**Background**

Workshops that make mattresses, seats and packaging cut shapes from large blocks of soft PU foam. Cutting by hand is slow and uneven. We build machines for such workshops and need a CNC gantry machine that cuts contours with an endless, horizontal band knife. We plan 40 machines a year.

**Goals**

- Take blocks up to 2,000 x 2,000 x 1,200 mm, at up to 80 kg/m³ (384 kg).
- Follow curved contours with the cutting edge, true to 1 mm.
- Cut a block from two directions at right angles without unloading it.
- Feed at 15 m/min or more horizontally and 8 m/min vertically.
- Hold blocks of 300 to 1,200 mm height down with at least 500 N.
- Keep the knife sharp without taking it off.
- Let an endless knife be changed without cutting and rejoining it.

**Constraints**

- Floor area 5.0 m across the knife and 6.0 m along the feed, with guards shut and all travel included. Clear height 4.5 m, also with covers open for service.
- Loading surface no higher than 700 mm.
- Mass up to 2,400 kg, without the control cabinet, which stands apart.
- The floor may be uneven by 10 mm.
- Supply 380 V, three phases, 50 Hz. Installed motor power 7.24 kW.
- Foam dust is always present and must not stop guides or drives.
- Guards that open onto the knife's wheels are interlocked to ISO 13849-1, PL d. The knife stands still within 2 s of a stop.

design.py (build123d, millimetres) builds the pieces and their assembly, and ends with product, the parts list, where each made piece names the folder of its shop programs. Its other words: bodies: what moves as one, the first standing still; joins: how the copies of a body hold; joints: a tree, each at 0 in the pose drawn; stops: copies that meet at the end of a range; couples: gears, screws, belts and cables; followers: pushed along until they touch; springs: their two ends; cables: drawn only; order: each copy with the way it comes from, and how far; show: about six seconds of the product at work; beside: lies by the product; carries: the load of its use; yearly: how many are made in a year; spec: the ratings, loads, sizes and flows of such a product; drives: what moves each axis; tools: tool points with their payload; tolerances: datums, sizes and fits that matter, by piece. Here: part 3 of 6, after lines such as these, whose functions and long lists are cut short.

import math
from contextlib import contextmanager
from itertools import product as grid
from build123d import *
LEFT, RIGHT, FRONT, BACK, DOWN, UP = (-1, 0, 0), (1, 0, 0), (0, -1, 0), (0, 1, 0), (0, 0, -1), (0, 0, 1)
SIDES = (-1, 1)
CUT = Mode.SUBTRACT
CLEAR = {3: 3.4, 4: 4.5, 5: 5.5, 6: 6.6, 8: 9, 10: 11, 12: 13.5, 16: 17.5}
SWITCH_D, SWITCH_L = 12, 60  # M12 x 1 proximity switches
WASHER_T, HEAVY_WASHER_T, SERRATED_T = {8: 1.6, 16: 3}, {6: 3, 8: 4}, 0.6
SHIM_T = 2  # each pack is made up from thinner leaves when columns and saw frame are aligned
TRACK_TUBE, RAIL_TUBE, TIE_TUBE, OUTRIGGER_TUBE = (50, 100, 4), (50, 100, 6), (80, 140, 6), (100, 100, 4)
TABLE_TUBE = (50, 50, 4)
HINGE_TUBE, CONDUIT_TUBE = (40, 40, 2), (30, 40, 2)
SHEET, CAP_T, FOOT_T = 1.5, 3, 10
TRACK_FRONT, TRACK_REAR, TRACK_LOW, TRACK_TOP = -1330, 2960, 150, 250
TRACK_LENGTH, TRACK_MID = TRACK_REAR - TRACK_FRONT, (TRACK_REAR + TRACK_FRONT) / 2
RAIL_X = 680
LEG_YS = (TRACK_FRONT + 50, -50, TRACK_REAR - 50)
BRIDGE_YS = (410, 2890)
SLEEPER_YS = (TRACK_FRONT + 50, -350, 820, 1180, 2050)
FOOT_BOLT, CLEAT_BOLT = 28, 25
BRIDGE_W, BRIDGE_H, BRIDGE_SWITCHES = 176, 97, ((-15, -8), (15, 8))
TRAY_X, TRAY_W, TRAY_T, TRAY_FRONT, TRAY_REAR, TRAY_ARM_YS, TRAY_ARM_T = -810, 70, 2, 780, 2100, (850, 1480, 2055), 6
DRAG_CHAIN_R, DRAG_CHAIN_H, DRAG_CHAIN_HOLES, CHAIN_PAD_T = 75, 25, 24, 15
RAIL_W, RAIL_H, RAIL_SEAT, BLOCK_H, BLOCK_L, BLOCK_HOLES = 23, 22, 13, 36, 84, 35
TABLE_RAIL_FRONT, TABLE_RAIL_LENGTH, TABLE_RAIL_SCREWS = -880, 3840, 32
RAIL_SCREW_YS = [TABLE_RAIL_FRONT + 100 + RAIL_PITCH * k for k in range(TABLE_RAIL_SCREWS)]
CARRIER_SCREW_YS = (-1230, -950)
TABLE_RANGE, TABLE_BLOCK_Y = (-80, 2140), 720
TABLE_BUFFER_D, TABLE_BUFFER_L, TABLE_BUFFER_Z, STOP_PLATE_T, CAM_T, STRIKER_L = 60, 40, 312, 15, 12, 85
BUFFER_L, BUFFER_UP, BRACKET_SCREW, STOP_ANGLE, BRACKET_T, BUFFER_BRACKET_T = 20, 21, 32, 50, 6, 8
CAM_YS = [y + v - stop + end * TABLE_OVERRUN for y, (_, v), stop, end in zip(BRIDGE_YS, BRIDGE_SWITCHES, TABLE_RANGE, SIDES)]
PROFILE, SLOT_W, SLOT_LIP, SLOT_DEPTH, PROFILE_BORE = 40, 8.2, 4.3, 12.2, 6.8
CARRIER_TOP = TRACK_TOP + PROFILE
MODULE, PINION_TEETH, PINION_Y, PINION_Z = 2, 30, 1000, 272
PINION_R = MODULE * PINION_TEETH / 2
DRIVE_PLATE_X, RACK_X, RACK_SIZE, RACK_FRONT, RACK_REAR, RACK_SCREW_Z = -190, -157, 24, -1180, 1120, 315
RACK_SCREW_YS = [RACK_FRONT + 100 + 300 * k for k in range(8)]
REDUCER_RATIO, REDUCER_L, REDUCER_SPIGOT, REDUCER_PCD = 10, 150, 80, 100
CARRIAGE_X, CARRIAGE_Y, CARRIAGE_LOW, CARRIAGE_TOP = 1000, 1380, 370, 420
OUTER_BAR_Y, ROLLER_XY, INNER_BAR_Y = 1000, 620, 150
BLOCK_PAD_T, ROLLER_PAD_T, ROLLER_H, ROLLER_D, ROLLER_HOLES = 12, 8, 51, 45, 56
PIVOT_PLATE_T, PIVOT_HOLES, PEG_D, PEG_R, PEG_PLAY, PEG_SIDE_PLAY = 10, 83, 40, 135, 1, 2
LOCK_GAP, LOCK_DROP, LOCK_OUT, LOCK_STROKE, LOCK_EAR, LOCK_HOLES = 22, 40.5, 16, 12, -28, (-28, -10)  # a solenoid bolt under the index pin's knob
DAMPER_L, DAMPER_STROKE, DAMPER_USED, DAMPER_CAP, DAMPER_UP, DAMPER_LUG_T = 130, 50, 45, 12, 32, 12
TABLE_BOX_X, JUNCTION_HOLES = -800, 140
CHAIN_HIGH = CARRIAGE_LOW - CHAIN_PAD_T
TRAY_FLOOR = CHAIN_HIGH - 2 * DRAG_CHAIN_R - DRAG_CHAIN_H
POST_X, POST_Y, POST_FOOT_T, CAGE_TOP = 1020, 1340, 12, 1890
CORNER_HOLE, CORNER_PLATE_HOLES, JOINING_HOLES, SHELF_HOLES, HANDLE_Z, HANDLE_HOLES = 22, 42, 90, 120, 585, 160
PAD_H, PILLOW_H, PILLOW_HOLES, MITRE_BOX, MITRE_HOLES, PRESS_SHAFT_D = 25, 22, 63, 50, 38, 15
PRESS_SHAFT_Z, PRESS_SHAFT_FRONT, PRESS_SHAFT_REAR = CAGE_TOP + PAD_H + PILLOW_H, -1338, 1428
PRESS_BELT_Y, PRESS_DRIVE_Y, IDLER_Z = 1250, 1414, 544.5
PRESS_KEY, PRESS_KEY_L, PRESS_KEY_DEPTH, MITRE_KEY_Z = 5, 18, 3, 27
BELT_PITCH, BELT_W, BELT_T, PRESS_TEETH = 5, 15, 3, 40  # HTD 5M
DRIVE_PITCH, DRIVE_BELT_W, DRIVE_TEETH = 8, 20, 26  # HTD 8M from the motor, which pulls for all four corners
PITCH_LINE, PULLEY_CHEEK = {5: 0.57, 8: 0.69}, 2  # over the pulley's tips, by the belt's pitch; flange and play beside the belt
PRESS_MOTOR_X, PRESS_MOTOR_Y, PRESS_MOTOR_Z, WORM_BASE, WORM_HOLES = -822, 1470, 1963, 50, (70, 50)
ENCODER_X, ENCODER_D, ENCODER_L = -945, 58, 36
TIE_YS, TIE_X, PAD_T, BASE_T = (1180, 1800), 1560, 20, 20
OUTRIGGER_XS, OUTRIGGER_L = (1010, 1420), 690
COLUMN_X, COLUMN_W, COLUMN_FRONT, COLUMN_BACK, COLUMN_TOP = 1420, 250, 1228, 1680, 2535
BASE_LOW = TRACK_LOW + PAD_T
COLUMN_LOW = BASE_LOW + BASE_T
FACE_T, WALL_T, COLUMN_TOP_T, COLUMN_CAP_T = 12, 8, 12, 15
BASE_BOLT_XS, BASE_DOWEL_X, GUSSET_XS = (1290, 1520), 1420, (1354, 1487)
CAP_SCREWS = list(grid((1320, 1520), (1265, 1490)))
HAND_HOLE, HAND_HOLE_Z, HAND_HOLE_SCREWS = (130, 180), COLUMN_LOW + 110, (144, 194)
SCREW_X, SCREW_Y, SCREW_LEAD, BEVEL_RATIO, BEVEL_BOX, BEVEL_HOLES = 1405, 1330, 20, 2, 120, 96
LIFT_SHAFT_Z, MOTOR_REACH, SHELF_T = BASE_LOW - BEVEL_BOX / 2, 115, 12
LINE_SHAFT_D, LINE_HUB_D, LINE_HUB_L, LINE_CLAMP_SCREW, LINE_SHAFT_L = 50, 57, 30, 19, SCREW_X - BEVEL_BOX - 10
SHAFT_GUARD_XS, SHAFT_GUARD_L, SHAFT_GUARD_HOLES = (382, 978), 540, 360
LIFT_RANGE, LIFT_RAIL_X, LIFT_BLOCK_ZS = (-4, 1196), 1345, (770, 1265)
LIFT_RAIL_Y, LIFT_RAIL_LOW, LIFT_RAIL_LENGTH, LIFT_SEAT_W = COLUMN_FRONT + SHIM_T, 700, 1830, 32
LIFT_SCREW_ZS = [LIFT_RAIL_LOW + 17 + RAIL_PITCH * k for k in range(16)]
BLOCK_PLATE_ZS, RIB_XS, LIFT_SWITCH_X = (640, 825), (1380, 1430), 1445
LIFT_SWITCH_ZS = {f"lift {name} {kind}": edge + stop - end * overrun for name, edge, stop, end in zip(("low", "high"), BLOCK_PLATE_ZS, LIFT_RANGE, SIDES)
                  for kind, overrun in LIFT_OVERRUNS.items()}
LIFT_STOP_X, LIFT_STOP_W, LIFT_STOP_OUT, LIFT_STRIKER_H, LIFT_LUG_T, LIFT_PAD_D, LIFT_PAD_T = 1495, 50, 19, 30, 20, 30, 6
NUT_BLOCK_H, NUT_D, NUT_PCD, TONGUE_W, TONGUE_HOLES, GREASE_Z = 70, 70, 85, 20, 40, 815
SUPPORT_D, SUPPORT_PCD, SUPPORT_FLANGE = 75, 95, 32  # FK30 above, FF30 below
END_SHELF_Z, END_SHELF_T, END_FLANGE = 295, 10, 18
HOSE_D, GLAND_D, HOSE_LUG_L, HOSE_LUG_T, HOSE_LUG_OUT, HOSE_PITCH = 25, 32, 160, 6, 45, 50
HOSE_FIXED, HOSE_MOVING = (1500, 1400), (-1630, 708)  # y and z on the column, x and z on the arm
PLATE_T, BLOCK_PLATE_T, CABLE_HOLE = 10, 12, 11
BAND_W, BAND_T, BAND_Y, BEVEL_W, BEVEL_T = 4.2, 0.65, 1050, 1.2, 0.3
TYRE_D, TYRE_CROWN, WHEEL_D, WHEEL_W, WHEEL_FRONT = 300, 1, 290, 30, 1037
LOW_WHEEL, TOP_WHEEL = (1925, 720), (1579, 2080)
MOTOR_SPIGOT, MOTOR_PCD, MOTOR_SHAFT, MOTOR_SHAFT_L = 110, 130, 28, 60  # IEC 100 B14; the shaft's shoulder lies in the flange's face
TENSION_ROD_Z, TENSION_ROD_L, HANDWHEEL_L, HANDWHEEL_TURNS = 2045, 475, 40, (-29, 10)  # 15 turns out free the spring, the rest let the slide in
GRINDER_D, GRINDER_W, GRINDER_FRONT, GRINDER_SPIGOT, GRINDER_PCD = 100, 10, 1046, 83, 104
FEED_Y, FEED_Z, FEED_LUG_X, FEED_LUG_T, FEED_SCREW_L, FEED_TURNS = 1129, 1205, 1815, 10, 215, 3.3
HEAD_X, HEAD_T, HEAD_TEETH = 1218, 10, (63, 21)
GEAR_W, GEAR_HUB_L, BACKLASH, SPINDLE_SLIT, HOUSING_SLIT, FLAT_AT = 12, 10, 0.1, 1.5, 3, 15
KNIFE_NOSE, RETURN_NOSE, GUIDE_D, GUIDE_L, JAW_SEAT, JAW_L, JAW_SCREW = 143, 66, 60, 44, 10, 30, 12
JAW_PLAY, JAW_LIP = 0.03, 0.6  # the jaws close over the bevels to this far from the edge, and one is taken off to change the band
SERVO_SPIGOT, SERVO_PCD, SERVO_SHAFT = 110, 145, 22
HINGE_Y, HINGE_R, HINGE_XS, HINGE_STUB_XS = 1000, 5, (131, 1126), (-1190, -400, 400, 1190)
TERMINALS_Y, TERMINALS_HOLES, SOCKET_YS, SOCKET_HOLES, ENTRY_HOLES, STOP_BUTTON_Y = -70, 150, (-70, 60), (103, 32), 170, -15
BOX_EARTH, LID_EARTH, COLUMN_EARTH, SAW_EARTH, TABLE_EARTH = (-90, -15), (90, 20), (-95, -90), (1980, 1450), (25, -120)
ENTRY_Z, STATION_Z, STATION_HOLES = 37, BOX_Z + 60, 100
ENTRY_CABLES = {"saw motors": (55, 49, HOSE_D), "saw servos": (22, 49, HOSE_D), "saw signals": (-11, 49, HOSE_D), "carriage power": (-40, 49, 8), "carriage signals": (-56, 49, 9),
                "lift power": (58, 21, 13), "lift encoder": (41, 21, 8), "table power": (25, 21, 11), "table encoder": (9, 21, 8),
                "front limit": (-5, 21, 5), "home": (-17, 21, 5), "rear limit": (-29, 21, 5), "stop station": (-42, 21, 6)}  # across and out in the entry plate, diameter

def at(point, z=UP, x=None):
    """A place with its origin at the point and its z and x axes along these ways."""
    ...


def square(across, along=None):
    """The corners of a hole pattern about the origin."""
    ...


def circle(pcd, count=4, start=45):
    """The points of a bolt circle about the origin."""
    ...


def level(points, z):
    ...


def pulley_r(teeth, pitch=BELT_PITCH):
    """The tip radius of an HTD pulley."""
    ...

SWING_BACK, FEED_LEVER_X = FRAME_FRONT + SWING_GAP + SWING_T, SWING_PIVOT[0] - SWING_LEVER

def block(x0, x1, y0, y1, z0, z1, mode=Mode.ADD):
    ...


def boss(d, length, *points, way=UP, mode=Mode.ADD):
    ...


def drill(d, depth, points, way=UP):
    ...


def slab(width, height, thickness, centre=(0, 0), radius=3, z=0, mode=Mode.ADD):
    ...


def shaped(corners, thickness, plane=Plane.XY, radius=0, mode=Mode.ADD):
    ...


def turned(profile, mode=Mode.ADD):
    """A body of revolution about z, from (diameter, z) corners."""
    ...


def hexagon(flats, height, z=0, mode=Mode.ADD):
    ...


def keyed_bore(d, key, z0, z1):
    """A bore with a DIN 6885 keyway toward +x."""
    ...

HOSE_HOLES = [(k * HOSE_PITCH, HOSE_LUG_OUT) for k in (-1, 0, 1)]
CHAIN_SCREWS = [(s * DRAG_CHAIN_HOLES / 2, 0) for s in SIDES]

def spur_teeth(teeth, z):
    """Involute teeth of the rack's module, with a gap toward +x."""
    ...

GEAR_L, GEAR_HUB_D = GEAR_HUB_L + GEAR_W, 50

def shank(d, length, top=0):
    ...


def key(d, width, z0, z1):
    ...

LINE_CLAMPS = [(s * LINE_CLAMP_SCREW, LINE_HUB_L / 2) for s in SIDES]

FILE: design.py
def make_line_shaft_shell():
    with BuildPart() as p:
        turned([(20, 0), (LINE_HUB_D, 0), (LINE_HUB_D, LINE_HUB_L), (20, LINE_HUB_L)])
        block(-LINE_HUB_D, 0.5, -LINE_HUB_D, LINE_HUB_D, 0, LINE_HUB_L, CUT)
        drill(6, LINE_HUB_D, [(0, y, z) for y, z in LINE_CLAMPS], RIGHT)
    return p.part


COUPLING_Z = BASE_LOW + 33
CAP_LOW = COLUMN_TOP + COLUMN_TOP_T


def make_ball_screw():
    with BuildPart() as p:
        low, top = COUPLING_Z + 39, CAP_LOW - SUPPORT_FLANGE
        turned([(0, low), (SERVO_SHAFT, low), (SERVO_SHAFT, low + 45), (29, low + 45), (30.01, low + 46), (30.01, low + 90), (40, low + 90), (40, top), (30, top), (30, top + 79), (22, top + 79), (22, top + 90), (0, top + 90)])
        key(SERVO_SHAFT, 6, low + 2, low + 29)
    return p.part


def make_ball_nut():
    with BuildPart() as p:
        turned([(40.1, -15), (100, -15), (100, 0), (NUT_D, 0), (NUT_D, 85), (40.1, 85)])
        drill(CLEAR[8], 15, level(circle(NUT_PCD), 0), DOWN)
    return p.part


def make_screw_support():
    with BuildPart() as p:  # FK30
        boss(117, SUPPORT_FLANGE, way=DOWN)
        slab(93, 93, SUPPORT_FLANGE, radius=0, z=-SUPPORT_FLANGE, mode=Mode.INTERSECT)
        boss(SUPPORT_D, 30)
        drill(42.1, 70, [(0, 0, -SUPPORT_FLANGE)])
        drill(56.1, 32.2, [(0, 0, -16.1)])
        drill(CLEAR[10], SUPPORT_FLANGE, level(circle(SUPPORT_PCD), 0), DOWN)
        drill(17.5, 11, level(circle(SUPPORT_PCD), -SUPPORT_FLANGE))
    return p.part


def make_screw_support_sleeve():
    with BuildPart() as p:
        turned([(30, -SUPPORT_FLANGE), (42, -SUPPORT_FLANGE), (42, -16), (56, -16), (56, 16), (42, 16), (42, SUPPORT_FLANGE), (30, SUPPORT_FLANGE)])
    return p.part


def make_end_bearing():
    with BuildPart() as p:  # FF30
        boss(117, END_FLANGE)
        slab(93, 93, END_FLANGE, radius=0, mode=Mode.INTERSECT)
        boss(SUPPORT_D, 9, way=DOWN)
        drill(42.1, 30, [(0, 0, -9)])
        drill(56.1, 14, [(0, 0, -2)])
        drill(CLEAR[10] + 1, END_FLANGE, level(circle(SUPPORT_PCD), 0))
    return p.part


def make_end_bearing_ring():
    with BuildPart() as p:  # floats in its housing
        turned([(30, -3), (42, -3), (42, 0), (56, 0), (56, 10), (42, 10), (42, 13), (30, 13)])
    return p.part


def make_pivot_bearing():
    with BuildPart() as p:  # UCF206
        slab(108, 108, 14, radius=12)
        boss(78, 30)
        drill(44.1, 30, [(0, 0, 0)])
        drill(56.1, 16.2, [(0, 0, 8.9)])
        drill(12, 14, level(square(PIVOT_HOLES), 0))
    return p.part


def make_pivot_bearing_ring():
    with BuildPart() as p:
        turned([(30, 3), (44, 3), (44, 9), (56, 9), (56, 25), (44, 25), (44, 41), (30, 41)])
        drill(6, 10, [(22, 0, 35.5)], LEFT)
    return p.part


def make_roller_fork():
    with BuildPart() as p:
        axle = ROLLER_H - ROLLER_D / 2
        slab(34, ROLLER_HOLES + 16, 3)
        for x in (-13.2, 10.2):
            shaped([(-20, 3), (20, 3), (9, axle + 9), (-9, axle + 9)], 3, Plane.YZ.offset(x))
        boss(10, 26.4, (-13.2, 0, axle), way=RIGHT)
        drill(CLEAR[6], 3, [(0, s * ROLLER_HOLES / 2, 0) for s in SIDES])
    return p.part


def make_roller_wheel():
    with BuildPart() as p:
        turned([(10.1, -10), (ROLLER_D - 4, -10), (ROLLER_D, -6), (ROLLER_D, 6), (ROLLER_D - 4, 10), (10.1, 10)])
    return p.part


def make_index_plunger():
    with BuildPart() as p:
        hexagon(24, 12, -12)
        turned([(0, 0), (20, 0), (20, 30), (18, 30), (18, 54), (0, 54)])
        drill(12.05, 70, [(0, 0, -12)])
        drill(15.1, 20, [(0, 0, 5)])
    return p.part


def make_index_pin():
    with BuildPart() as p:
        turned([(0, -36), (28, -36), (32, -32), (32, -26), (20, -20), (20, -12), (12, -12), (12, 15), (15, 15), (15, 20), (12, 20), (12, 63.5), (9, 65), (0, 65)])
    return p.part


def make_deck_lock():
    with BuildPart() as p:  # z = 0 is its mounting face, and its bolt comes out toward +x
        block(-50, 0, -18, 18, 0, 60)
        block(-36, -2, LOCK_EAR - 8, -18, 0, 3)
        drill(CLEAR[5], 3, [(x, LOCK_EAR, 0) for x in LOCK_HOLES])
        drill(8.05, 10, [(0, 0, LOCK_DROP)], LEFT)
        drill(14.1, 5 + LOCK_STROKE, [(-10, 0, LOCK_DROP)], LEFT)
    return p.part


def make_deck_lock_bolt():
    with BuildPart() as p:  # z = 0 is the lock's front
        turned([(0, -15), (14, -15), (14, -10), (8, -10), (8, LOCK_OUT - 1), (6, LOCK_OUT), (0, LOCK_OUT)])
    return p.part


def make_pillow_block():
    with BuildPart() as p:  # KP002
        slab(80, 16, 6)
        shaped([(-25, 6), (25, 6), (21, PILLOW_H), (-21, PILLOW_H)], 16, Plane.XZ.offset(-8))
        boss(42, 16, (0, -8, PILLOW_H), way=BACK)
        drill(24.1, 16, [(0, -8, PILLOW_H)], BACK)
        drill(28.1, 8.2, [(0, -4.1, PILLOW_H)], BACK)
        drill(7, 6, [(s * PILLOW_HOLES / 2, 0, 0) for s in SIDES])
    return p.part


def make_pillow_block_ring():
    with BuildPart() as p:
        turned([(15.02, -8), (24, -8), (24, -4), (28, -4), (28, 4), (24, 4), (24, 17), (15.02, 17)])
        drill(4, 6, [(12, 0, 13)], LEFT)
    return p.part


def make_mitre_gearbox():
    with BuildPart() as p:
        half = MITRE_BOX / 2
        slab(MITRE_BOX, MITRE_BOX, MITRE_BOX, radius=4, z=-half)
        drill(24.1, MITRE_BOX, [(0, -half, 0)], BACK)
        drill(24.1, half, [(0, 0, 0)], RIGHT)
        drill(CLEAR[4], MITRE_BOX, level(square(MITRE_HOLES), -half))
    return p.part


def mitre_sleeve(inner_end, floor):
    turned([(0, inner_end), (24, inner_end), (24, 26), (32, 26), (32, 34), (0, 34)])
    keyed_bore(PRESS_SHAFT_D + 0.02, PRESS_KEY, floor, 34)
    drill(4, 16, [(0, 0, 30)], RIGHT)


def make_mitre_through_sleeve():
    with BuildPart() as p:
        mitre_sleeve(-34, -34)
    return p.part


def make_mitre_side_sleeve():
    with BuildPart() as p:
        mitre_sleeve(12.5, 17)
    return p.part


def pulley(teeth, pitch=BELT_PITCH, width=BELT_W):
    """A flanged HTD pulley for a belt of this width, about its middle plane."""
    r, half = pulley_r(teeth, pitch), width / 2 + PULLEY_CHEEK
    with BuildSketch(Plane.XY.offset(-half)) as outline:
        Circle(r)
        with PolarLocations(r - 0.1 * pitch, teeth):
            Circle(0.3 * pitch, mode=CUT)
    extrude(outline.sketch, 2 * half)
    boss(2 * r + 7, 1, (0, 0, -half), (0, 0, half - 1))


def make_press_pulley():
    with BuildPart() as p:
        pulley(PRESS_TEETH)
        keyed_bore(PRESS_SHAFT_D + 0.02, PRESS_KEY, -9.5, 9.5)
        drill(5, 40, [(0, 0, 0)], RIGHT)
    return p.part


DRIVE_PULLEY_FACE = DRIVE_BELT_W / 2 + PULLEY_CHEEK


def make_press_drive_pulley():
    with BuildPart() as p:
        pulley(DRIVE_TEETH, DRIVE_PITCH, DRIVE_BELT_W)
        keyed_bore(PRESS_SHAFT_D + 0.02, PRESS_KEY, -DRIVE_PULLEY_FACE, DRIVE_PULLEY_FACE)
        drill(5, 40, [(0, 0, 0)], RIGHT)
    return p.part


def make_slip_pulley():
    with BuildPart() as p:  # friction discs, disc springs and their nut stand toward -z; the set screw lies wholly in the limiter's hub
        pulley(DRIVE_TEETH, DRIVE_PITCH, DRIVE_BELT_W)
        boss(58, 8, (0, 0, -DRIVE_PULLEY_FACE), way=DOWN)
        hexagon(36, 9, -DRIVE_PULLEY_FACE - 17)
        keyed_bore(PRESS_SHAFT_D + 0.02, PRESS_KEY, -DRIVE_PULLEY_FACE - 17, DRIVE_PULLEY_FACE)
        drill(5, 40, [(0, 0, 0)], RIGHT)
    return p.part


def make_press_encoder():
    with BuildPart() as p:  # its torque arm hangs toward -x
        boss(ENCODER_D, ENCODER_L, (0, 0, -ENCODER_L / 2))
        drop = PRESS_SHAFT_Z - CAGE_TOP + PROFILE / 2
        block(-drop - 11, 0, PROFILE / 2, PROFILE / 2 + 5, -12, 12)
        drill(CLEAR[8], 5, [(-drop, PROFILE / 2, 0)], BACK)
        drill(24.1, ENCODER_L, [(0, 0, -ENCODER_L / 2)])
        drill(30.1, 10.2, [(0, 0, -5.1)])
    return p.part


def make_press_encoder_sleeve():
    with BuildPart() as p:
        turned([(15.02, -ENCODER_L / 2), (24, -ENCODER_L / 2), (24, -5), (30, -5), (30, 5), (24, 5), (24, ENCODER_L / 2 + 9), (15.02, ENCODER_L / 2 + 9)])
        drill(4, 6, [(12, 0, ENCODER_L / 2 + 5)], LEFT)
    return p.part


def make_press_idler():
    with BuildPart() as p:
        pulley(PRESS_TEETH)
        drill(20.1, 19, [(0, 0, -9.5)])
    return p.part


IDLER_REACH = POST_Y - PROFILE - PRESS_BELT_Y


def make_idler_stud():
    with BuildPart() as p:
        low, high = IDLER_REACH - 9.6, IDLER_REACH + 9.6
        turned([(0, -10), (8, -10), (8, 0), (24, 0), (24, low), (20, low), (20, high), (24, high), (24, high + 3), (0, high + 3)])
        hexagon(8, 6, high - 3, CUT)
    return p.part


def make_servo_pinion():
    with BuildPart() as p:
        spur_teeth(HEAD_TEETH[1], 0)
        boss(28, GEAR_HUB_L, (0, 0, GEAR_W))
        drill(14.02, GEAR_L, [(0, 0, 0)])
        drill(4, 14, [(0, 0, GEAR_W + 4)], RIGHT)
    return p.part


def belt(teeth, distance, pitch=BELT_PITCH, width=BELT_W):
    """A belt round two pulleys, at the origin and so far along x."""
    # The teeth are left off
    for grow, mode in ((BELT_T, Mode.ADD), (0, CUT)):
        a, b = (pulley_r(n, pitch) + grow for n in teeth)
        s = (a - b) / distance
        c = math.sqrt(1 - s * s)
        with BuildSketch(Plane.XY.offset(-width / 2)) as outline:
            with BuildLine():
                ThreePointArc((a * s, a * c), (-a, 0), (a * s, -a * c))
                Line((a * s, -a * c), (distance + b * s, -b * c))
                ThreePointArc((distance + b * s, -b * c), (distance + b, 0), (distance + b * s, b * c))
                Line((distance + b * s, b * c), (a * s, a * c))
            make_face()
        extrude(outline.sketch, width, dir=UP, mode=mode)


def make_press_belt():
    with BuildPart() as p:
        belt((PRESS_TEETH, PRESS_TEETH), PRESS_SHAFT_Z - IDLER_Z)
    return p.part


def make_press_drive_belt():
    with BuildPart() as p:
        belt((DRIVE_TEETH, DRIVE_TEETH), math.hypot(PRESS_MOTOR_X + POST_X, PRESS_MOTOR_Z - PRESS_SHAFT_Z), DRIVE_PITCH, DRIVE_BELT_W)
    return p.part


# ---------------------------------------------------------------- bought: motors (flange face at z = 0, shaft toward +z)

TABLE_SERVO_L, LIFT_SERVO_L, TWIST_SERVO_L = 200, 230, 150


def servo_case(flange, length, lip, spigot, pcd, bolt, neck, rotor):
    slab(flange, flange, length - 0.25 * flange, radius=flange / 16, z=0.25 * flange - length)
    for x, y in circle(pcd):
        slab(flange / 2, flange / 2, length, tuple(v + math.copysign(flange / 4 - bolt, v) for v in (x, y)), bolt, -length - lip, CUT)
    boss(0.8 * flange, length, way=DOWN)
    boss(spigot, flange / 26)
    boss(0.22 * flange, 0.3 * flange, (0.45 * flange, 0, 0.45 * flange - length), (0.35 * flange, 0, 0.125 * flange - length), way=RIGHT)
    drill(CLEAR[bolt], lip, level(circle(pcd), 0), DOWN)
    rotor_room(neck, *rotor)


def rotor_room(neck, d, length):
    drill(neck + 0.1, 32, [(0, 0, 10)], DOWN)
    drill(d + 1, length + 0.2, [(0, 0, -19.9)], DOWN)


def motor_shaft(neck, d, length, shaft, out, collar=0):
    turned([(0, -20 - length), (d, -20 - length), (d, -20), (neck, -20), (neck, collar), (shaft, collar), (shaft, out), (0, out)])


def make_table_servo():
    with BuildPart() as p:
        servo_case(130, TABLE_SERVO_L, 12, SERVO_SPIGOT, SERVO_PCD, 8, 25, (72, 60))
    return p.part


def make_table_servo_rotor():
    with BuildPart() as p:
        motor_shaft(25, 72, 60, SERVO_SHAFT, 58)
        key(SERVO_SHAFT, 6, 12, 56)
    return p.part


def make_lift_servo():
    with BuildPart() as p:
        servo_case(130, LIFT_SERVO_L, 12, SERVO_SPIGOT, SERVO_PCD, 8, 25, (72, 100))
    return p.part


def make_lift_servo_rotor():
    with BuildPart() as p:
        motor_shaft(25, 72, 100, SERVO_SHAFT, 58)
        key(SERVO_SHAFT, 6, 12, 56)
    return p.part


def make_twist_servo():
    with BuildPart() as p:
        servo_case(60, TWIST_SERVO_L, 7, 50, 70, 5, 15, (32, 60))
    return p.part


def make_twist_servo_rotor():
    with BuildPart() as p:
        motor_shaft(15, 32, 60, 14, 30)
        block(6.5, 7, -7, 7, 14, 30, CUT)
    return p.part


def finned(d, z0, z1, count):
    with BuildSketch(Plane.XY.offset(z0)) as outline:
        Circle(0.43 * d)
        with PolarLocations(0.45 * d, count):
            Rectangle(0.09 * d, d / 40)
    extrude(outline.sketch, z1 - z0)


def make_band_motor():
    with BuildPart() as p:
        turned([(0, -2), (90, -2), (90, 3.5), (MOTOR_SPIGOT, 3.5), (MOTOR_SPIGOT, 0), (160, 0), (160, -20), (170, -30), (170, -240), (196, -240), (196, -375), (160, -400), (0, -400)])
        finned(196, -240, -35, 24)
        block(-50, 50, 70, 145, -150, -50)
        drill(8, 18, level(circle(MOTOR_PCD), 0), DOWN)
        rotor_room(36, 98, 170)
    return p.part

def make_band_motor_rotor():
    with BuildPart() as p:
        motor_shaft(36, 98, 170, MOTOR_SHAFT, MOTOR_SHAFT_L)
        key(MOTOR_SHAFT, 8, 5, MOTOR_SHAFT_L - 5)
        drill(10, 22, [(0, 0, MOTOR_SHAFT_L)], DOWN)
    return p.part


def make_grinder_motor():
    with BuildPart() as p:
        slab(90, 90, 10, radius=6, z=-10)
        turned([(0, 2), (GRINDER_SPIGOT, 2), (GRINDER_SPIGOT, 0), (88, 0), (88, -120), (78, -128), (0, -128)])
        block(-22, 22, 35, 68, -90, -35)
        drill(CLEAR[6], 10, level(circle(GRINDER_PCD), 0), DOWN)
        rotor_room(15, 46, 55)
    return p.part


GRINDER_SHOULDER, GRINDER_SCREW = 24, 36


def make_grinder_motor_rotor():
    with BuildPart() as p:
        motor_shaft(15, 46, 55, 12, 54, GRINDER_SHOULDER)
        block(5.5, 6, -6, 6, GRINDER_SCREW - 5, GRINDER_SCREW + 5, CUT)  # a sunk flat, so that the wheel can't creep off
    return p.part


def make_grinding_wheel():
    with BuildPart() as p:
        front = SWING_BACK - GRINDER_FRONT
        turned([(12.02, GRINDER_SHOULDER), (30, GRINDER_SHOULDER), (30, front - GRINDER_W), (GRINDER_D - 2 * GRINDER_W * BEVEL_T / BEVEL_W, front - GRINDER_W), (GRINDER_D, front), (12.02, front)])
        drill(5, 16, [(0, 0, GRINDER_SCREW)], RIGHT)
    return p.part


def make_press_gear_motor():
    with BuildPart() as motor:
        turned([(0, 57), (70, 57), (70, 72), (108, 72), (108, 82), (92, 86), (92, 210), (110, 210), (110, 258), (86, 274), (0, 274)])
        finned(110, 88, 210, 18)
    with BuildPart() as p:  # output along z, motor along x
        slab(107, 108, 70, (3.5, 4), 8, -35)
        boss(62, 76, (0, 0, -38))
        add(at((0, 30, 0), RIGHT) * motor.part)
        block(100, 170, -5, 65, -85, -40)
        drill(20.1, 76, [(0, 0, -38)])
        drill(60.2, 20.2, [(0, 0, -10.1)])
        drill(6, 13, [(x, -WORM_BASE, z) for x, z in square(*WORM_HOLES)], BACK)
    return p.part


def make_press_gear_motor_shaft():
    with BuildPart() as p:
        turned([(0, -36), (20, -36), (20, -10), (60, -10), (60, 10), (20, 10), (20, 44), (PRESS_SHAFT_D, 44), (PRESS_SHAFT_D, 66), (0, 66)])
        key(PRESS_SHAFT_D, PRESS_KEY, 46, 64)
    return p.part


# ---------------------------------------------------------------- bought: band, fittings and electrics


def make_band_knife():
    """Drawn at rest. At work the jaws twist it about its edge, the grinding wheels press it aside, and it follows the tension wheel."""
    with BuildPart() as p:  # z = 0 is the cutting edge
        for r, mode in ((TYRE_D / 2 + BAND_T, Mode.ADD), (TYRE_D / 2, CUT)):
            with BuildSketch() as outline:
                Polygon((-LOW_WHEEL[0], LOW_WHEEL[1]), LOW_WHEEL, TOP_WHEEL, (-TOP_WHEEL[0], TOP_WHEEL[1]), align=None)
                offset(amount=r)
            extrude(outline.sketch, BAND_W, mode=mode)
        chamfer(p.edges().group_by(Axis.Z)[0], BEVEL_T, BEVEL_W, reference=p.faces().sort_by(Axis.Z)[0])
    return p.part


def make_wheel_tyre():
    with BuildPart() as p:  # crowned, so that the band keeps to its middle
        bore, edge = WHEEL_D / 2 + 0.02, TYRE_D / 2 - TYRE_CROWN
        with BuildSketch(Plane.XZ) as half:
            with BuildLine():
                Polyline((edge, 0), (bore, 0), (bore, WHEEL_W), (edge, WHEEL_W))
                ThreePointArc((edge, WHEEL_W), (TYRE_D / 2, WHEEL_W / 2), (edge, 0))
            make_face()
        revolve(half.sketch, Axis.Z)
    return p.part


def make_guide_jaw():
    with BuildPart() as p:  # holds the band by its back, flank and bevel at any twist
        gap, back = BAND_T / 2 + JAW_PLAY, -BAND_W - 0.1
        lip = (-JAW_LIP, gap - BEVEL_T * (1 - JAW_LIP / BEVEL_W))
        shaped([(-JAW_SEAT, 0), (back, 0), (back, gap), (-BEVEL_W, gap), lip, (-JAW_LIP, 20), (-JAW_SEAT, 20)], JAW_L, Plane.XY.offset(-JAW_L / 2))
        drill(CLEAR[4], JAW_SEAT, [(0, JAW_SCREW, 0)], LEFT)
    return p.part


def make_handwheel():
    with BuildPart() as p:
        turned([(0, 0), (38, 0), (38, 22), (166, 46), (166, 56), (38, 32), (38, HANDWHEEL_L), (0, HANDWHEEL_L)])
        with BuildSketch() as windows:
            Circle(78)
            Circle(24, mode=CUT)
            with PolarLocations(45, 3, 90):
                Rectangle(90, 16, mode=CUT)
        extrude(windows.sketch, 60, mode=CUT)
        with BuildSketch(Plane.XZ) as rim:
            with Locations((86, 52)):
                Circle(9)
        revolve(rim.sketch, Axis.Z)
        drill(16, HANDWHEEL_L, [(0, 0, 0)])
        drill(6, 19, [(0, 0, 11)], RIGHT)
    return p.part


def make_feed_knob():
    with BuildPart() as p:
        shank(8, FEED_SCREW_L)
        turned([(0, 0), (22, 0), (22, 18), (54, 24), (60, 28), (60, 36), (52, 42), (0, 44)])
        drill(14, 30, level(circle(68, 6), 16))
    return p.part


def make_hinge_pin_leaf(hand):
    with BuildPart() as p:
        boss(9.4, 30, way=(0, 0, -hand))
        boss(5, 25, way=(0, 0, hand))
        block(0, 3, -25, 0, *sorted((0, -30 * hand)))
    return p.part


def make_hinge_socket_leaf(hand):
    with BuildPart() as p:
        boss(2 * HINGE_R - 0.2, 30, (0, 0, 0.1 * hand), way=(0, 0, hand))
        block(-12, -1, -HINGE_R, 2 - HINGE_R, *sorted((0.1 * hand, 30.1 * hand)))
        drill(5.1, 26, [(0, 0, 0)], (0, 0, hand))
    return p.part


def make_latch_body():
    with BuildPart() as p:
        turned([(10.1, -5), (19, -5), (19, SHEET), (27, SHEET), (27, 5), (19, 5), (19, 27.6), (10.1, 27.6)])
    return p.part


def make_latch_tongue():
    with BuildPart() as p:
        turned([(0, -8), (16, -8), (16, -5.1), (10, -5.1), (10, 30.7), (0, 30.7)])
        slab(47, 18, 3, (11.5, 0), 5, 27.7)
        block(-1, 1, -8, 8, -8, -6, CUT)
    return p.part


def make_proximity_switch():
    with BuildPart() as p:  # z = 0 is its face
        boss(SWITCH_D, SWITCH_L, way=DOWN)
    return p.part


def make_cable_gland():
    with BuildPart() as p:
        turned([(0, -14), (GLAND_D, -14), (GLAND_D, 0), (0, 0)])
        hexagon(36, 6)
        turned([(0, 6), (34, 6), (34, 26), (29, 32), (0, 32)])
        drill(HOSE_D + 0.5, 46, [(0, 0, -14)])
    return p.part


def make_chain_bracket():
    with BuildPart() as p:  # the chain leaves toward -y
        block(-25, 25, -25, 20, 0, DRAG_CHAIN_H)
        block(-22, 22, -25, 20, 3, DRAG_CHAIN_H, CUT)
        drill(CLEAR[6], 3, level(CHAIN_SCREWS, 0))
    return p.part


def make_conduit_bush():
    with BuildPart() as p:  # the ribs that grip the tube are left off
        width, height, wall = CONDUIT_TUBE
        slab(width, height, 2, radius=2 * wall)
        slab(width - 2 * wall, height - 2 * wall, 10, radius=wall, z=-10)
        slab(width - 2 * wall - 2, height - 2 * wall - 2, 12, radius=1, z=-10, mode=CUT)
    return p.part


def make_grommet():
    with BuildPart() as p:  # lines the hole through wheel plate and keeper; its ribs are left off
        turned([(4.6, -2), (14, -2), (14, 0), (CABLE_HOLE, 0), (CABLE_HOLE, PLATE_T + 3), (4.6, PLATE_T + 3)])
    return p.part


def make_junction_box(size, holes):
    with BuildPart() as p:  # its lid, terminals and glands are left off
        slab(*size, radius=6)
        slab(24, holes + 16, 3, radius=6)
        drill(CLEAR[5], 3, [(0, s * holes / 2, 0) for s in SIDES])
    return p.part


def make_stop_station():
    with BuildPart() as p:
        slab(72, 72, 55, radius=6)
        slab(STATION_HOLES + 16, 24, 3, radius=6)
        turned([(0, 55), (30, 55), (30, 65), (20, 65), (20, 73), (40, 73), (40, 80), (28, 86), (0, 87)])
        drill(CLEAR[5], 3, [(s * STATION_HOLES / 2, 0, 0) for s in SIDES])
    return p.part


def make_ring_terminal():
    with BuildPart() as p:  # its barrel is bent up
        boss(10, 1)
        block(0, 8, -2, 2, 0, 1)
        boss(4, 12, (8, 0, 0))
        drill(5.3, 1, [(0, 0, 0)])
    return p.part


def make_terminal_strip():
    with BuildPart() as p:
        slab(TERMINALS_HOLES + 14, 35, 1.5, radius=0)
        for k in range(16):
            block(8 * k - 64, 8 * k - 56.4, -22, 22, 1.5, 42)
        drill(CLEAR[3], 1.5, [(s * TERMINALS_HOLES / 2, 0, 0) for s in SIDES])
    return p.part


def make_panel_socket():
    with BuildPart() as p:  # size 16B heavy-duty bulkhead socket
        slab(113, 43, 4)
        slab(93, 43, 28, radius=5)
        slab(78, 30, 16, radius=2, z=-16)
        slab(82, 34, 18, radius=3, z=10, mode=CUT)
        slab(6, 4, 18, (-34, 15), 0, 10)
        drill(CLEAR[4], 4, level(square(*SOCKET_HOLES), 0))
    return p.part


def make_cable_entry_plate():
    with BuildPart() as p:
        slab(ENTRY_HOLES + 16, 62, 4, radius=5)
        for x, z, d in ENTRY_CABLES.values():
            drill(d + 0.5, 4, [(x, z - ENTRY_Z, 0)])
        drill(CLEAR[4], 4, [(s * ENTRY_HOLES / 2, 0, 0) for s in SIDES])
    return p.part


def make_stop_button():
    with BuildPart() as p:
        turned([(0, -14), (22, -14), (22, 0), (30, 0), (30, 10), (20, 10), (20, 18), (40, 18), (40, 25), (28, 31), (0, 32)])
    return p.part


def make_stop_contact_block():
    with BuildPart() as p:
        slab(42, 32, 45, z=-45)
        drill(22, 14, [(0, 0, 0)], DOWN)
    return p.part


# ---------------------------------------------------------------- where each copy goes, in the order of assembly

PLACES, BODIES, JOINS, ORDER = {}, {"frame": []}, [], []
_body, _steps, _step = ["frame"], [ORDER], []
SIDE = {-1: "left", 1: "right"}
END = {-1: "front", 1: "rear"}


def move(way=UP, travel=200, path=None, in_place=None):
    if in_place:
        return {"in_place": in_place}
    return {"path": [list(m) for m in path]} if path else {"from": [round(v, 6) for v in Vector(way).normalized()], "travel": travel}


def put(piece, place, body=None, weld=(), press=(), glue=(), clamp=(), snap=(), **how):
    """One copy: its place, its body, what it is joined to, and how it goes in. Gives its name."""
    PLACES.setdefault(piece, []).append(place)
    name = f"{piece}-{len(PLACES[piece])}"
    BODIES.setdefault(body or _body[-1], []).append(name)
    for kind, others in (("weld", weld), ("press", press), ("glue", glue), ("clamp", clamp), ("snap", snap)):
        JOINS.extend([name, other, kind] for other in ([others] if isinstance(others, str) else others))
    _step[-1].append(name) if _step else _steps[-1].append({"put": [name], **move(**how)})
    return name


@contextmanager
def on(body):
    _body.append(body)
    yield
    _body.pop()


@contextmanager
def together(**how):
    """Copies that go in in one step."""
    _step.append([])
    yield
    _steps[-1].append({"put": _step.pop(), **move(**how)})


@contextmanager
def group(name, **how):
    """Built aside, then put in as one."""
    _steps.append([])
    yield
    steps = _steps.pop()
    _steps[-1] += [{"group": name, "steps": steps}, {"put": ["@" + name], **move(**how)}]


def spot(place, *point):
    return (place * Pos(*point)).position


def way_of(place, way=UP):
    return spot(place, *way) - place.position


def screws(piece, points, way=UP, place=Location(), body=None, room=5):
    """Screws with their heads at these points of a place, and drawn out toward way."""
    out = way_of(place, tuple(way))
    with together(way=out, travel=float(piece.split(",")[0].rpartition("x")[2]) + room):
        return [put(piece, at(spot(place, *point), out), body) for point in points]


def set_screw(d, length, shaft_d, place, z, body=None, way=RIGHT):
    """A set screw that bears on a shaft along the place's z."""
    screws(f"Set screw M{d}x{length}, thread lock", [Vector(way) * (shaft_d / 2 + length) + Vector(0, 0, z)], way, place, body)


def washers(piece, points, way=UP, place=Location()):
    out = way_of(place, tuple(way))
    with together(way=out, travel=20):
        for point in points:
            put(piece, at(spot(place, *point), out))


EARTHS = {}


def earth(name, place, stud_in=None):
    """A ring terminal on bare metal, under a screw of its own or on a stud that is clinched into a sheet."""
    out, seat = way_of(place), place * Pos(0, 0, SHEET if stud_in else 0)
    if stud_in:
        put("Earth stud", place, press=stud_in, way=-out, travel=20)
    put("Serrated washer M5", seat, way=out, travel=30)
    seat *= Pos(0, 0, SERRATED_T)
    put("Ring terminal", seat, way=out, travel=30)
    if stud_in:
        put("Nut M5", seat * Pos(0, 0, 1), way=out, travel=20)
    else:
        screws("Cap screw M5x10", [(0, 0, 1)], UP, seat)
    EARTHS[name] = spot(seat, 8, 0, 12)


def lying(side, z, thickness):
    """The place of a level plate that is drawn for the right side; turned over, it serves the left."""
    return at((0, 0, z)) if side > 0 else at((0, 0, z + thickness), DOWN, LEFT)


def standing(side, y, thickness):
    """The same for a plate that faces the front."""
    return at((0, y + thickness, 0), FRONT, RIGHT) if side > 0 else at((0, y, 0), BACK, LEFT)


def across(side):
    return Vector(side, 0, 0)


def lengthwise(end):
    return Vector(0, end, 0)


def foot_plate(point, out, under):
    put("Foot plate", at(point, UP, out), weld=under, way=DOWN)
    return Vector(point) + Vector(out) * FOOT_BOLT


def levelling_screws(points):
    with together(travel=20):
        for point in points:
            put("Nut M12", at(point + Vector(0, 0, FOOT_T)))
    screws("Hex bolt M12x40", [point + Vector(0, 0, 40) for point in points])


def slot_nuts(way, travel, *seats):
    """Slot nuts, slid in from the profile's end; a seat is a point on the profile's face and the way out of that face."""
    with together(way=way, travel=travel):
        for point, out in seats:
            put("Slot nut", at(point, out, way))


SWITCHES = {}


def proximity_switch(name, face, way, gap, piece="Proximity switch"):
    """Screwed through a bracket until its face stands so far out, and locked by a nut."""
    put(piece, at(face, way), way=way, travel=SWITCH_L + 5)
    put("Switch nut", at(Vector(face) - Vector(way) * gap, way), way=way, travel=gap + 2)
    SWITCHES[name] = Vector(face) - Vector(way) * SWITCH_L


def end_stop(name, heel, out, away, switch=False):
    """An angle on a profile's slot, with a rubber buffer, or an optical switch that sees the nylon slider, looking against away."""
    heel, out, away = Vector(heel), Vector(out), Vector(away)
    with group(name, way=out, travel=60):
        put("Switch bracket" if switch else "Buffer bracket", at(heel, out, away.cross(out)))
        buffer = None if switch else put("Rubber buffer", at(heel + out * BUFFER_UP, -away), way=-away, travel=15)
    if not switch:
        washers("Washer M8", [heel + away * BRACKET_SCREW + out * BUFFER_BRACKET_T], out)
        screws("Cap screw M8x20", [heel + away * BRACKET_SCREW + out * (BUFFER_BRACKET_T + WASHER_T[8])], out)
    else:
        screws("Cap screw M8x16", [heel + away * BRACKET_SCREW + out * BRACKET_T], out)
        put("Optical switch", at(heel + out * BUFFER_UP - away * (BUFFER_L - 2), -away), way=away, travel=25)
        put("Switch nut", at(heel + out * BUFFER_UP, -away), way=-away, travel=BUFFER_L - 1)
        SWITCHES[name] = heel + out * BUFFER_UP + away * (SWITCH_L - BUFFER_L + 2)
    return buffer


def corner_bracket(point, a, b, first_screw="Cap screw M8x16"):
    point, a, b = Vector(point), Vector(a), Vector(b)
    put("Corner bracket", at(point, b, a.cross(b)), way=a + b, travel=30)
    screws(first_screw, [point + a * CORNER_HOLE + b * 5], b, room=45)
    screws("Cap screw M8x16", [point + b * CORNER_HOLE + a * 5], a, room=45)


GLANDS = []


def hose_glands(lug):
    """Gives the conduits their grip; each gland's place is kept for the cables."""
    GLANDS.append([spot(lug, x, y, HOSE_LUG_T) for x, y in HOSE_HOLES])
    for point in GLANDS[-1]:
        put("Conduit gland", at(point, UP, way_of(lug, BACK)), travel=20)
        put("Gland nut", at(point - Vector(0, 0, HOSE_LUG_T), DOWN, way_of(lug, BACK)), way=DOWN, travel=15)


STOPS, PADS, LIFT_PADS, CLEAT_X = [], {}, {}, RAIL_X + RAIL_TUBE[0] / 2


def portal_base():
    tie_z, outrigger_z = TRACK_LOW - TIE_TUBE[1] / 2, FOOT_T + OUTRIGGER_TUBE[1] / 2
    middle, feet = sum(OUTRIGGER_XS) / 2, []
    with group("portal base"):
        ties = [put("Tie", at((0, y, tie_z))) for y in TIE_YS]
        put("Gearbox shelf", at((0, SCREW_Y, LIFT_SHAFT_Z - BEVEL_BOX / 2 - SHELF_T)), weld=ties[0])
        for tie, y, end in zip(ties, TIE_YS, SIDES):
            root = y + end * TIE_TUBE[0] / 2
            tip = root + end * (OUTRIGGER_L + OUTRIGGER_TUBE[0] / 2)
            for s in SIDES:
                put("Tie cap", at((s * TIE_X, y, tie_z), across(s), BACK), weld=tie, way=across(s))
                PADS[s, y] = put("Column pad", at((s * sum(BASE_BOLT_XS) / 2, y, TRACK_LOW), UP, across(s)), weld=tie)
                put("Cleat pad", at((s * (CLEAT_X + CLEAT_BOLT), y, TRACK_LOW)), weld=tie)
                legs = [put("Outrigger", at((s * x, root + end * OUTRIGGER_L / 2, outrigger_z), UP, BACK), weld=tie, way=lengthwise(end)) for x in OUTRIGGER_XS]
                bar = put("Outrigger end", at((s * middle, tip, outrigger_z)), weld=legs, way=lengthwise(end))
                for x, out in zip(OUTRIGGER_XS, (-s, s)):
                    put("Outrigger cap", at((s * x + out * OUTRIGGER_TUBE[0] / 2, tip, outrigger_z), across(out)), weld=bar, way=across(out))
                put("Outrigger deck", at((s * middle, root + end * (OUTRIGGER_L / 2 + 45), FOOT_T + OUTRIGGER_TUBE[1])), weld=[bar, *legs])
                feet.append(foot_plate((s * (OUTRIGGER_XS[1] + 44), tip, 0), across(s), bar))
                feet.append(foot_plate((s * SCREW_X, y - end * 34, 0), lengthwise(-end), tie))
    levelling_screws(feet)
    with together(travel=20):
        for pad in PLACES["Column pad"]:
            put("Column shim", pad * Pos(0, 0, PAD_T - SHIM_T))


def column(s):
    """A welded column with its bevel gearbox; the right one slides onto the line shaft."""
    screw, middle = f"{SIDE[s]} screw", (COLUMN_TOP + COLUMN_LOW) / 2
    box = Vector(s * SCREW_X, SCREW_Y, LIFT_SHAFT_Z)
    with group(f"{SIDE[s]} column", path=[(50 * (s > 0), 0, 0), (0, 0, 300)][s < 0:]):
        base = put("Column base", lying(s, BASE_LOW, BASE_T))
        face = put(f"{SIDE[s].title()} column face", standing(s, COLUMN_FRONT, FACE_T), weld=base)
        depth = (COLUMN_FRONT + FACE_T + COLUMN_BACK - WALL_T) / 2
        walls = [put("Column side", at((s * COLUMN_X + x, depth, middle), RIGHT, BACK), weld=[base, face]) for x in (-COLUMN_W / 2, COLUMN_W / 2 - WALL_T)]
        put("End bearing shelf", lying(s, END_SHELF_Z, END_SHELF_T), weld=[face, *walls], way=BACK, travel=500)
        back = put("Column back", at((s * COLUMN_X, COLUMN_BACK, 0), FRONT, RIGHT), weld=[base, *walls])
        put("Column top", lying(s, COLUMN_TOP, COLUMN_TOP_T), weld=[face, back, *walls])
        for x in GUSSET_XS:
            put("Column gusset", at((s * x + 5, COLUMN_FRONT, COLUMN_LOW), LEFT, FRONT), weld=[base, face])
        lugs = [at((s * LIFT_STOP_X, COLUMN_FRONT, LIFT_BLOCK_ZS[0] + stop + end * (LIFT_STRIKER_H / 2 + LIFT_PAD_T + LIFT_LUG_T)), (0, 0, -end), across(end))
                for stop, end in zip(LIFT_RANGE, SIDES)]
        for lug in lugs:
            put("Buffer lug", lug, weld=face, way=FRONT)
        if s < 0:
            put("Hose lug", at((-COLUMN_X - (COLUMN_W + HOSE_LUG_L) / 2, *HOSE_FIXED), UP, LEFT), weld=walls[0], way=LEFT)
        with together(way=DOWN):
            put("Bevel gearbox", at(box, UP, across(s)))
            put("Bevel input", at(box, RIGHT, BACK), "lift shaft")
            put("Bevel output", at(box, UP, FRONT), screw)
        screws("Cap screw M8x140", level(square(BEVEL_HOLES), -BEVEL_BOX / 2), DOWN, at(box))
    bolts = [(s * x, y) for x, y in grid(BASE_BOLT_XS, TIE_YS)]
    for y in TIE_YS:
        washers("Washer M16", [(s * x, y, COLUMN_LOW) for x in BASE_BOLT_XS])
    screws("Hex bolt M16x40", level(bolts, COLUMN_LOW + WASHER_T[16]))
    for y in TIE_YS:
        put("Dowel", at((s * BASE_DOWEL_X, y, TRACK_LOW + 2)), press=PADS[s, y], travel=45)  # reamed through both once the column stands square; its grip is drawn line on line
    coupling = at((s * SCREW_X, SCREW_Y, COUPLING_Z), UP, FRONT)
    put("Jaw coupling", coupling, screw, travel=2500)
    set_screw(8, 12, 20, coupling, 15, screw, LEFT)
    foot = at((s * SCREW_X, SCREW_Y, END_SHELF_Z + END_SHELF_T))
    with together(travel=2500):
        put("End bearing", foot)
        ring = put("End bearing ring", foot, screw)
    screws("Cap screw M10x30, thread lock", level(circle(SUPPORT_PCD), END_FLANGE), UP, foot)
    nut = at((s * SCREW_X, SCREW_Y, LIFT_BLOCK_ZS[0] - NUT_BLOCK_H / 2))
    with group(f"{SIDE[s]} ball screw", path=[(0, 0, 100), (0, 60, 0), (0, 0, 2500)]):
        with together():
            put("Ball screw", at((s * SCREW_X, SCREW_Y, 0), UP, FRONT), screw, press=ring)
            put("Ball nut", nut, "saw")
        put("Nut block", nut, "saw", travel=2000)
        screws("Cap screw M8x30, thread lock", level(circle(NUT_PCD), -15), DOWN, nut, "saw")
    set_screw(8, 12, SERVO_SHAFT, coupling, 55, screw, LEFT)
    hand_hole = at((s * COLUMN_X, COLUMN_BACK, HAND_HOLE_Z), BACK)
    put("Hand hole cover", hand_hole, way=BACK, travel=20)
    screws("Button screw M5x10", level(square(*HAND_HOLE_SCREWS), SHEET), UP, hand_hole)
    support = at((s * SCREW_X, SCREW_Y, CAP_LOW))
    with group(f"{SIDE[s]} column cap"):
        put("Column cap", lying(s, CAP_LOW, COLUMN_CAP_T))
        with together(way=DOWN):
            put("Screw support", support)
            put("Screw support sleeve", support, screw)
        screws("Cap screw M10x35, thread lock", level(circle(SUPPORT_PCD), 11 - SUPPORT_FLANGE), DOWN, support)
    screws("Cap screw M10x25", [(s * x, y, CAP_LOW + COLUMN_CAP_T) for x, y in CAP_SCREWS])
    put("Lock nut KM6, thread lock", support * Pos(0, 0, SUPPORT_FLANGE), screw, travel=40)
    LIFT_PADS[s] = [put("Lift buffer", lug * Pos(0, LIFT_STOP_OUT, LIFT_LUG_T), way=way_of(lug), travel=20) for lug in lugs]
    with together(way=FRONT):
        put("Lift rail", at((s * LIFT_RAIL_X, LIFT_RAIL_Y, LIFT_RAIL_LOW), FRONT, UP))
        for z in LIFT_BLOCK_ZS:
            put("Lift rail block", at((s * LIFT_RAIL_X, LIFT_RAIL_Y, z), FRONT, UP), "saw")
    screws("Cap screw M6x25", [(s * LIFT_RAIL_X, LIFT_RAIL_Y - RAIL_SEAT, z) for z in LIFT_SCREW_ZS], FRONT)
    if s < 0:
        hose_glands(PLACES["Hose lug"][0])
        for name, z in LIFT_SWITCH_ZS.items():
            proximity_switch(name, (-LIFT_SWITCH_X, COLUMN_FRONT - BLOCK_H + 3, z), FRONT, BLOCK_H - 3, "Limit switch")
    else:
        station = at((COLUMN_X, COLUMN_BACK, STATION_Z), BACK)
        put("Stop station", station, way=BACK)
        screws("Cap screw M5x10", [(v * STATION_HOLES / 2, 0, 3) for v in SIDES], UP, station)


def line_shaft(s):
    """From the centre gearbox to one column; its clamps are drawn up once both nuts stand level."""
    middle = Vector(s * SCREW_X / 2, SCREW_Y, LIFT_SHAFT_Z)
    with group(f"{SIDE[s]} line shaft", path=[(120, 0, 0), (0, 0, 300)]), on("lift shaft"):
        put("Line shaft", at(middle, RIGHT, FRONT), clamp=["Centre through shaft-1", f"Bevel input-{1 + (s > 0)}"])
        for end in SIDES:
            hub = at(middle + across(end) * LINE_SHAFT_L / 2, across(-end), FRONT)
            put("Line shaft shell", hub, way=FRONT, travel=40)
            screws("Cap screw M6x25, thread lock", [(-12, y, z) for y, z in LINE_CLAMPS], LEFT, hub)


def lift_drive():
    column(-1)
    line_shaft(-1)
    box = at((0, SCREW_Y, LIFT_SHAFT_Z))
    motor = box * at((0, MOTOR_REACH, 0), FRONT, LEFT)
    with group("lift drive", path=[(50, 0, 0), (0, 0, 300)]):
        with together():
            put("Centre gearbox", box)
            put("Centre through shaft", box * at((0, 0, 0), RIGHT, BACK), "lift shaft")
            put("Centre input", box * at((0, 0, 0), BACK, LEFT), "lift rotor")
        with together(way=BACK):
            put("Lift servo", motor)
            put("Lift servo rotor", motor, "lift rotor")
        screws("Cap screw M8x25", level(circle(SERVO_PCD), -12), DOWN, motor)
    screws("Cap screw M8x130", level(square(BEVEL_HOLES), BEVEL_BOX / 2), UP, box)
    line_shaft(1)
    column(1)
    for s, x in grid(SIDES, SHAFT_GUARD_XS):
        cover = at((s * x, TIE_YS[0], TRACK_LOW + SHEET), DOWN, LEFT)
        put("Shaft guard", cover)
        screws("Button screw M5x10", [(v * SHAFT_GUARD_HOLES / 2, 0, 0) for v in SIDES], DOWN, cover)


def track():
    feet, beam_z = [], (TRACK_LOW + TRACK_TOP) / 2
    with group("track", travel=400):
        beams = [put("Track beam", at((s * RAIL_X, TRACK_MID, beam_z), UP, BACK)) for s in SIDES]
        sleepers = {y: put("Sleeper", at((0, y, TRACK_TOP - TRACK_TUBE[0] / 2), FRONT, RIGHT), weld=beams) for y in sorted(SLEEPER_YS + BRIDGE_YS)}
        for s, beam in zip(SIDES, beams):
            for y, end in ((TRACK_FRONT + CAP_T, FRONT), (TRACK_REAR - CAP_T, BACK)):
                put("Track cap", at((s * RAIL_X, y, beam_z), end), weld=beam, way=end)
            for y in LEG_YS:
                leg = put("Track leg", at((s * RAIL_X, y, (TRACK_LOW + FOOT_T) / 2), BACK, UP), weld=beam, way=DOWN)
                feet.append(foot_plate((s * (RAIL_X + 20), y, 0), across(s), leg))
            for y in TIE_YS:
                put("Track cleat", at((s * CLEAT_X, y, BASE_LOW), UP, across(s)), weld=beam, way=across(s))
        put("Drive plate", at((DRIVE_PLATE_X, PINION_Y, PINION_Z), RIGHT, BACK), weld=[sleepers[y] for y in SLEEPER_YS[2:4]])
        plates = [at((0, y - end * TRACK_TUBE[1] / 2, 0), lengthwise(-end), across(end)) for y, end in zip(BRIDGE_YS, SIDES)]
        for y, plate in zip(BRIDGE_YS, plates):
            put("Switch bridge", at((0, y, TRACK_TOP + BRIDGE_H), DOWN, LEFT), weld=sleepers[y])
            put("Stop plate", plate, weld=sleepers[y])
        arms = [put("Tray arm", at((TRAY_X, y, TRAY_FLOOR - TRAY_T - TRAY_ARM_T)), weld=beams[0], way=LEFT) for y in TRAY_ARM_YS]
        put("Chain tray", at((TRAY_X, 0, TRAY_FLOOR - TRAY_T)), weld=arms)
    screws("Hex bolt M12x25", [(s * (CLEAT_X + CLEAT_BOLT), y, BASE_LOW + 10) for s in SIDES for y in TIE_YS])
    levelling_screws(feet)
    for s in SIDES:
        x = s * RAIL_X
        put("Rail carrier", at((x, TRACK_MID, TRACK_TOP + PROFILE / 2), UP, BACK))
        with together():
            put("Table rail", at((x, TABLE_RAIL_FRONT, CARRIER_TOP), UP, BACK))
            for end in SIDES:
                put("Table rail block", at((x, end * TABLE_BLOCK_Y, CARRIER_TOP), UP, BACK), "table")
        screws("Cap screw M6x60", [(x, y, CARRIER_TOP + RAIL_SEAT) for y in RAIL_SCREW_YS])
        washers("Heavy washer M6", [(x, y, CARRIER_TOP) for y in CARRIER_SCREW_YS])
        screws("Cap screw M6x50", [(x, y, CARRIER_TOP + HEAVY_WASHER_T[6]) for y in CARRIER_SCREW_YS])
    for stop, plate in zip(TABLE_RANGE, plates):
        buffer = put("Table buffer", plate * Pos(0, TABLE_BUFFER_Z, STOP_PLATE_T), way=way_of(plate), travel=20)
        STOPS.append({"joint": "table", "at": stop, "between": ["Table striker-1", buffer]})
    for name, y, (u, v) in zip(("front limit", "home", "rear limit"), (BRIDGE_YS[0], *BRIDGE_YS), (*BRIDGE_SWITCHES, BRIDGE_SWITCHES[1])):
        proximity_switch(name, (-u, y + v, TRACK_TOP + BRIDGE_H + 8), UP, 8, "Proximity switch" if name == "home" else "Limit switch")
    anchor = at((TRAY_X, TRAY_ARM_YS[-1], TRAY_FLOOR))
    put("Fixed chain bracket", anchor)
    screws("Cap screw M6x12", level(CHAIN_SCREWS, 3), UP, anchor)
    reducer = at((DRIVE_PLATE_X, PINION_Y, PINION_Z), RIGHT, BACK)
    motor = reducer * Pos(0, 0, -REDUCER_L)
    with group("table drive", path=[(-70, 0, 0), (0, 0, 300)]):
        with together():
            put("Reducer case", reducer)
            put("Reducer input", reducer, "table rotor")
            put("Reducer output", reducer, "table pinion")
        with together(way=LEFT, travel=100):
            put("Table servo", motor)
            put("Table servo rotor", motor, "table rotor")
        screws("Cap screw M8x25", level(circle(SERVO_PCD), -12), DOWN, motor)
    washers("Washer M8", level(circle(REDUCER_PCD), 10), UP, reducer)
    screws("Cap screw M8x25, thread lock", level(circle(REDUCER_PCD), 10 + WASHER_T[8]), UP, reducer)
    with on("table pinion"):
        put("Pinion", reducer, way=RIGHT, travel=80)
        put("Shaft washer", reducer * Pos(0, 0, 55), way=RIGHT, travel=20)
        screws("Cap screw M10x25, thread lock", [(0, 0, 60)], UP, reducer)


QUARTERS = [Rot(0, 0, 90 * k) for k in range(4)]
ROLLER_R = ROLLER_XY * math.sqrt(2)
DAMPER_LUG_BACK = INNER_BAR_Y - TABLE_TUBE[0] / 2 + DAMPER_LUG_T
DAMPER_LUGS = [at((ROLLER_XY, -DAMPER_LUG_BACK, CARRIAGE_TOP), BACK, LEFT), at((-DAMPER_LUG_BACK, ROLLER_XY, CARRIAGE_TOP), RIGHT, BACK)]
DAMPERS = {"first damper": DAMPER_USED, "second damper": 0}  # how far the deck's peg has pushed each in


def carriage():
    z, inset = (CARRIAGE_LOW + CARRIAGE_TOP) / 2, TABLE_TUBE[0] / 2
    blocks = [at((s * RAIL_X, end * TABLE_BLOCK_Y, CARRIAGE_LOW - BLOCK_PAD_T), UP, across(end)) for s in SIDES for end in SIDES]
    with together():
        for place in blocks:
            put("Block spacer", at((place.position.X, place.position.Y, CARRIER_TOP + BLOCK_H), UP, BACK))
    with group("carriage", travel=400):
        sides = [put("Carriage side", at((s * (CARRIAGE_X - inset), 0, z), UP, lengthwise(s))) for s in SIDES]
        bars = {end * y: put("Carriage bar", at((0, end * y, z)), weld=sides) for y in (INNER_BAR_Y, ROLLER_XY, OUTER_BAR_Y) for end in SIDES}
        for end in SIDES:
            bar = put("Carriage end", at((0, end * (CARRIAGE_Y - inset), z), UP, across(-end)), weld=sides)
            put("Carriage strut", at((0, end * (CARRIAGE_Y - inset + OUTER_BAR_Y) / 2, z), UP, BACK), weld=[bar, bars[end * OUTER_BAR_Y]])
            for s, side in zip(SIDES, sides):
                put("Post foot", at((s * POST_X, end * POST_Y, CARRIAGE_TOP), UP, across(s)), weld=[bar, side])
        junction = at((TABLE_BOX_X, (CARRIAGE_Y - inset + OUTER_BAR_Y) / 2, CARRIAGE_TOP))
        put("Junction plate", junction, weld=[bar, bars[OUTER_BAR_Y]])
        for place in blocks:
            put("Block pad", place, weld=[bars[math.copysign(y, place.position.Y)] for y in (ROLLER_XY, OUTER_BAR_Y)], way=DOWN)
        for quarter in QUARTERS:
            pad = quarter * Pos(ROLLER_XY, ROLLER_XY, CARRIAGE_TOP)
            put("Roller pad", pad, weld=bars[round(pad.position.Y)])
        pivot = put("Pivot plate", at((0, 0, CARRIAGE_TOP)), weld=[bars[end * INNER_BAR_Y] for end in SIDES])
        put("Stop peg", at((0, PEG_R, CARRIAGE_TOP + PIVOT_PLATE_T), FRONT, UP), weld=pivot)
        put("Index plate", QUARTERS[2] * Pos(0, 0, CARRIAGE_TOP), weld=sides[0])
        for lug, y in zip(DAMPER_LUGS, (-INNER_BAR_Y, ROLLER_XY)):
            put("Damper lug", lug, weld=bars[y])
        cam = put("Switch cam", at((0, sum(CAM_YS) / 2, CARRIAGE_LOW - CAM_T)), weld=bars[ROLLER_XY], way=DOWN)
        put("Table striker", at((0, ROLLER_XY, CARRIAGE_LOW - CAM_T - STRIKER_L / 2), RIGHT, UP), weld=cam, way=DOWN)
        put("Chain pad", at((TRAY_X, OUTER_BAR_Y, CHAIN_HIGH)), weld=bars[OUTER_BAR_Y], way=DOWN)
        put("Rack carrier", at((RACK_X + RACK_SIZE, (RACK_FRONT + RACK_REAR) / 2, CARRIAGE_LOW), DOWN, BACK), weld=list(bars.values()), way=DOWN)
        put("Rack", at((RACK_X, 0, PINION_Z + PINION_R), RIGHT, BACK), way=LEFT, travel=50)
        screws("Cap screw M6x25", [(RACK_X + 7, y, RACK_SCREW_Z) for y in RACK_SCREW_YS], LEFT)
        anchor = at((TRAY_X, OUTER_BAR_Y, CHAIN_HIGH), DOWN, LEFT)
        put("Moving chain bracket", anchor, way=DOWN)
        screws("Cap screw M6x16", level(CHAIN_SCREWS, 3), UP, anchor)
    for place in blocks:
        screws("Cap screw M6x50", level(square(BLOCK_HOLES), BLOCK_PAD_T), UP, place)
    put("Junction box", junction * Pos(0, 0, ROLLER_PAD_T))
    screws("Cap screw M5x10", [(0, s * JUNCTION_HOLES / 2, ROLLER_PAD_T + 3) for s in SIDES], UP, junction)
    earth("carriage", junction * at((*TABLE_EARTH, ROLLER_PAD_T), UP, BACK))
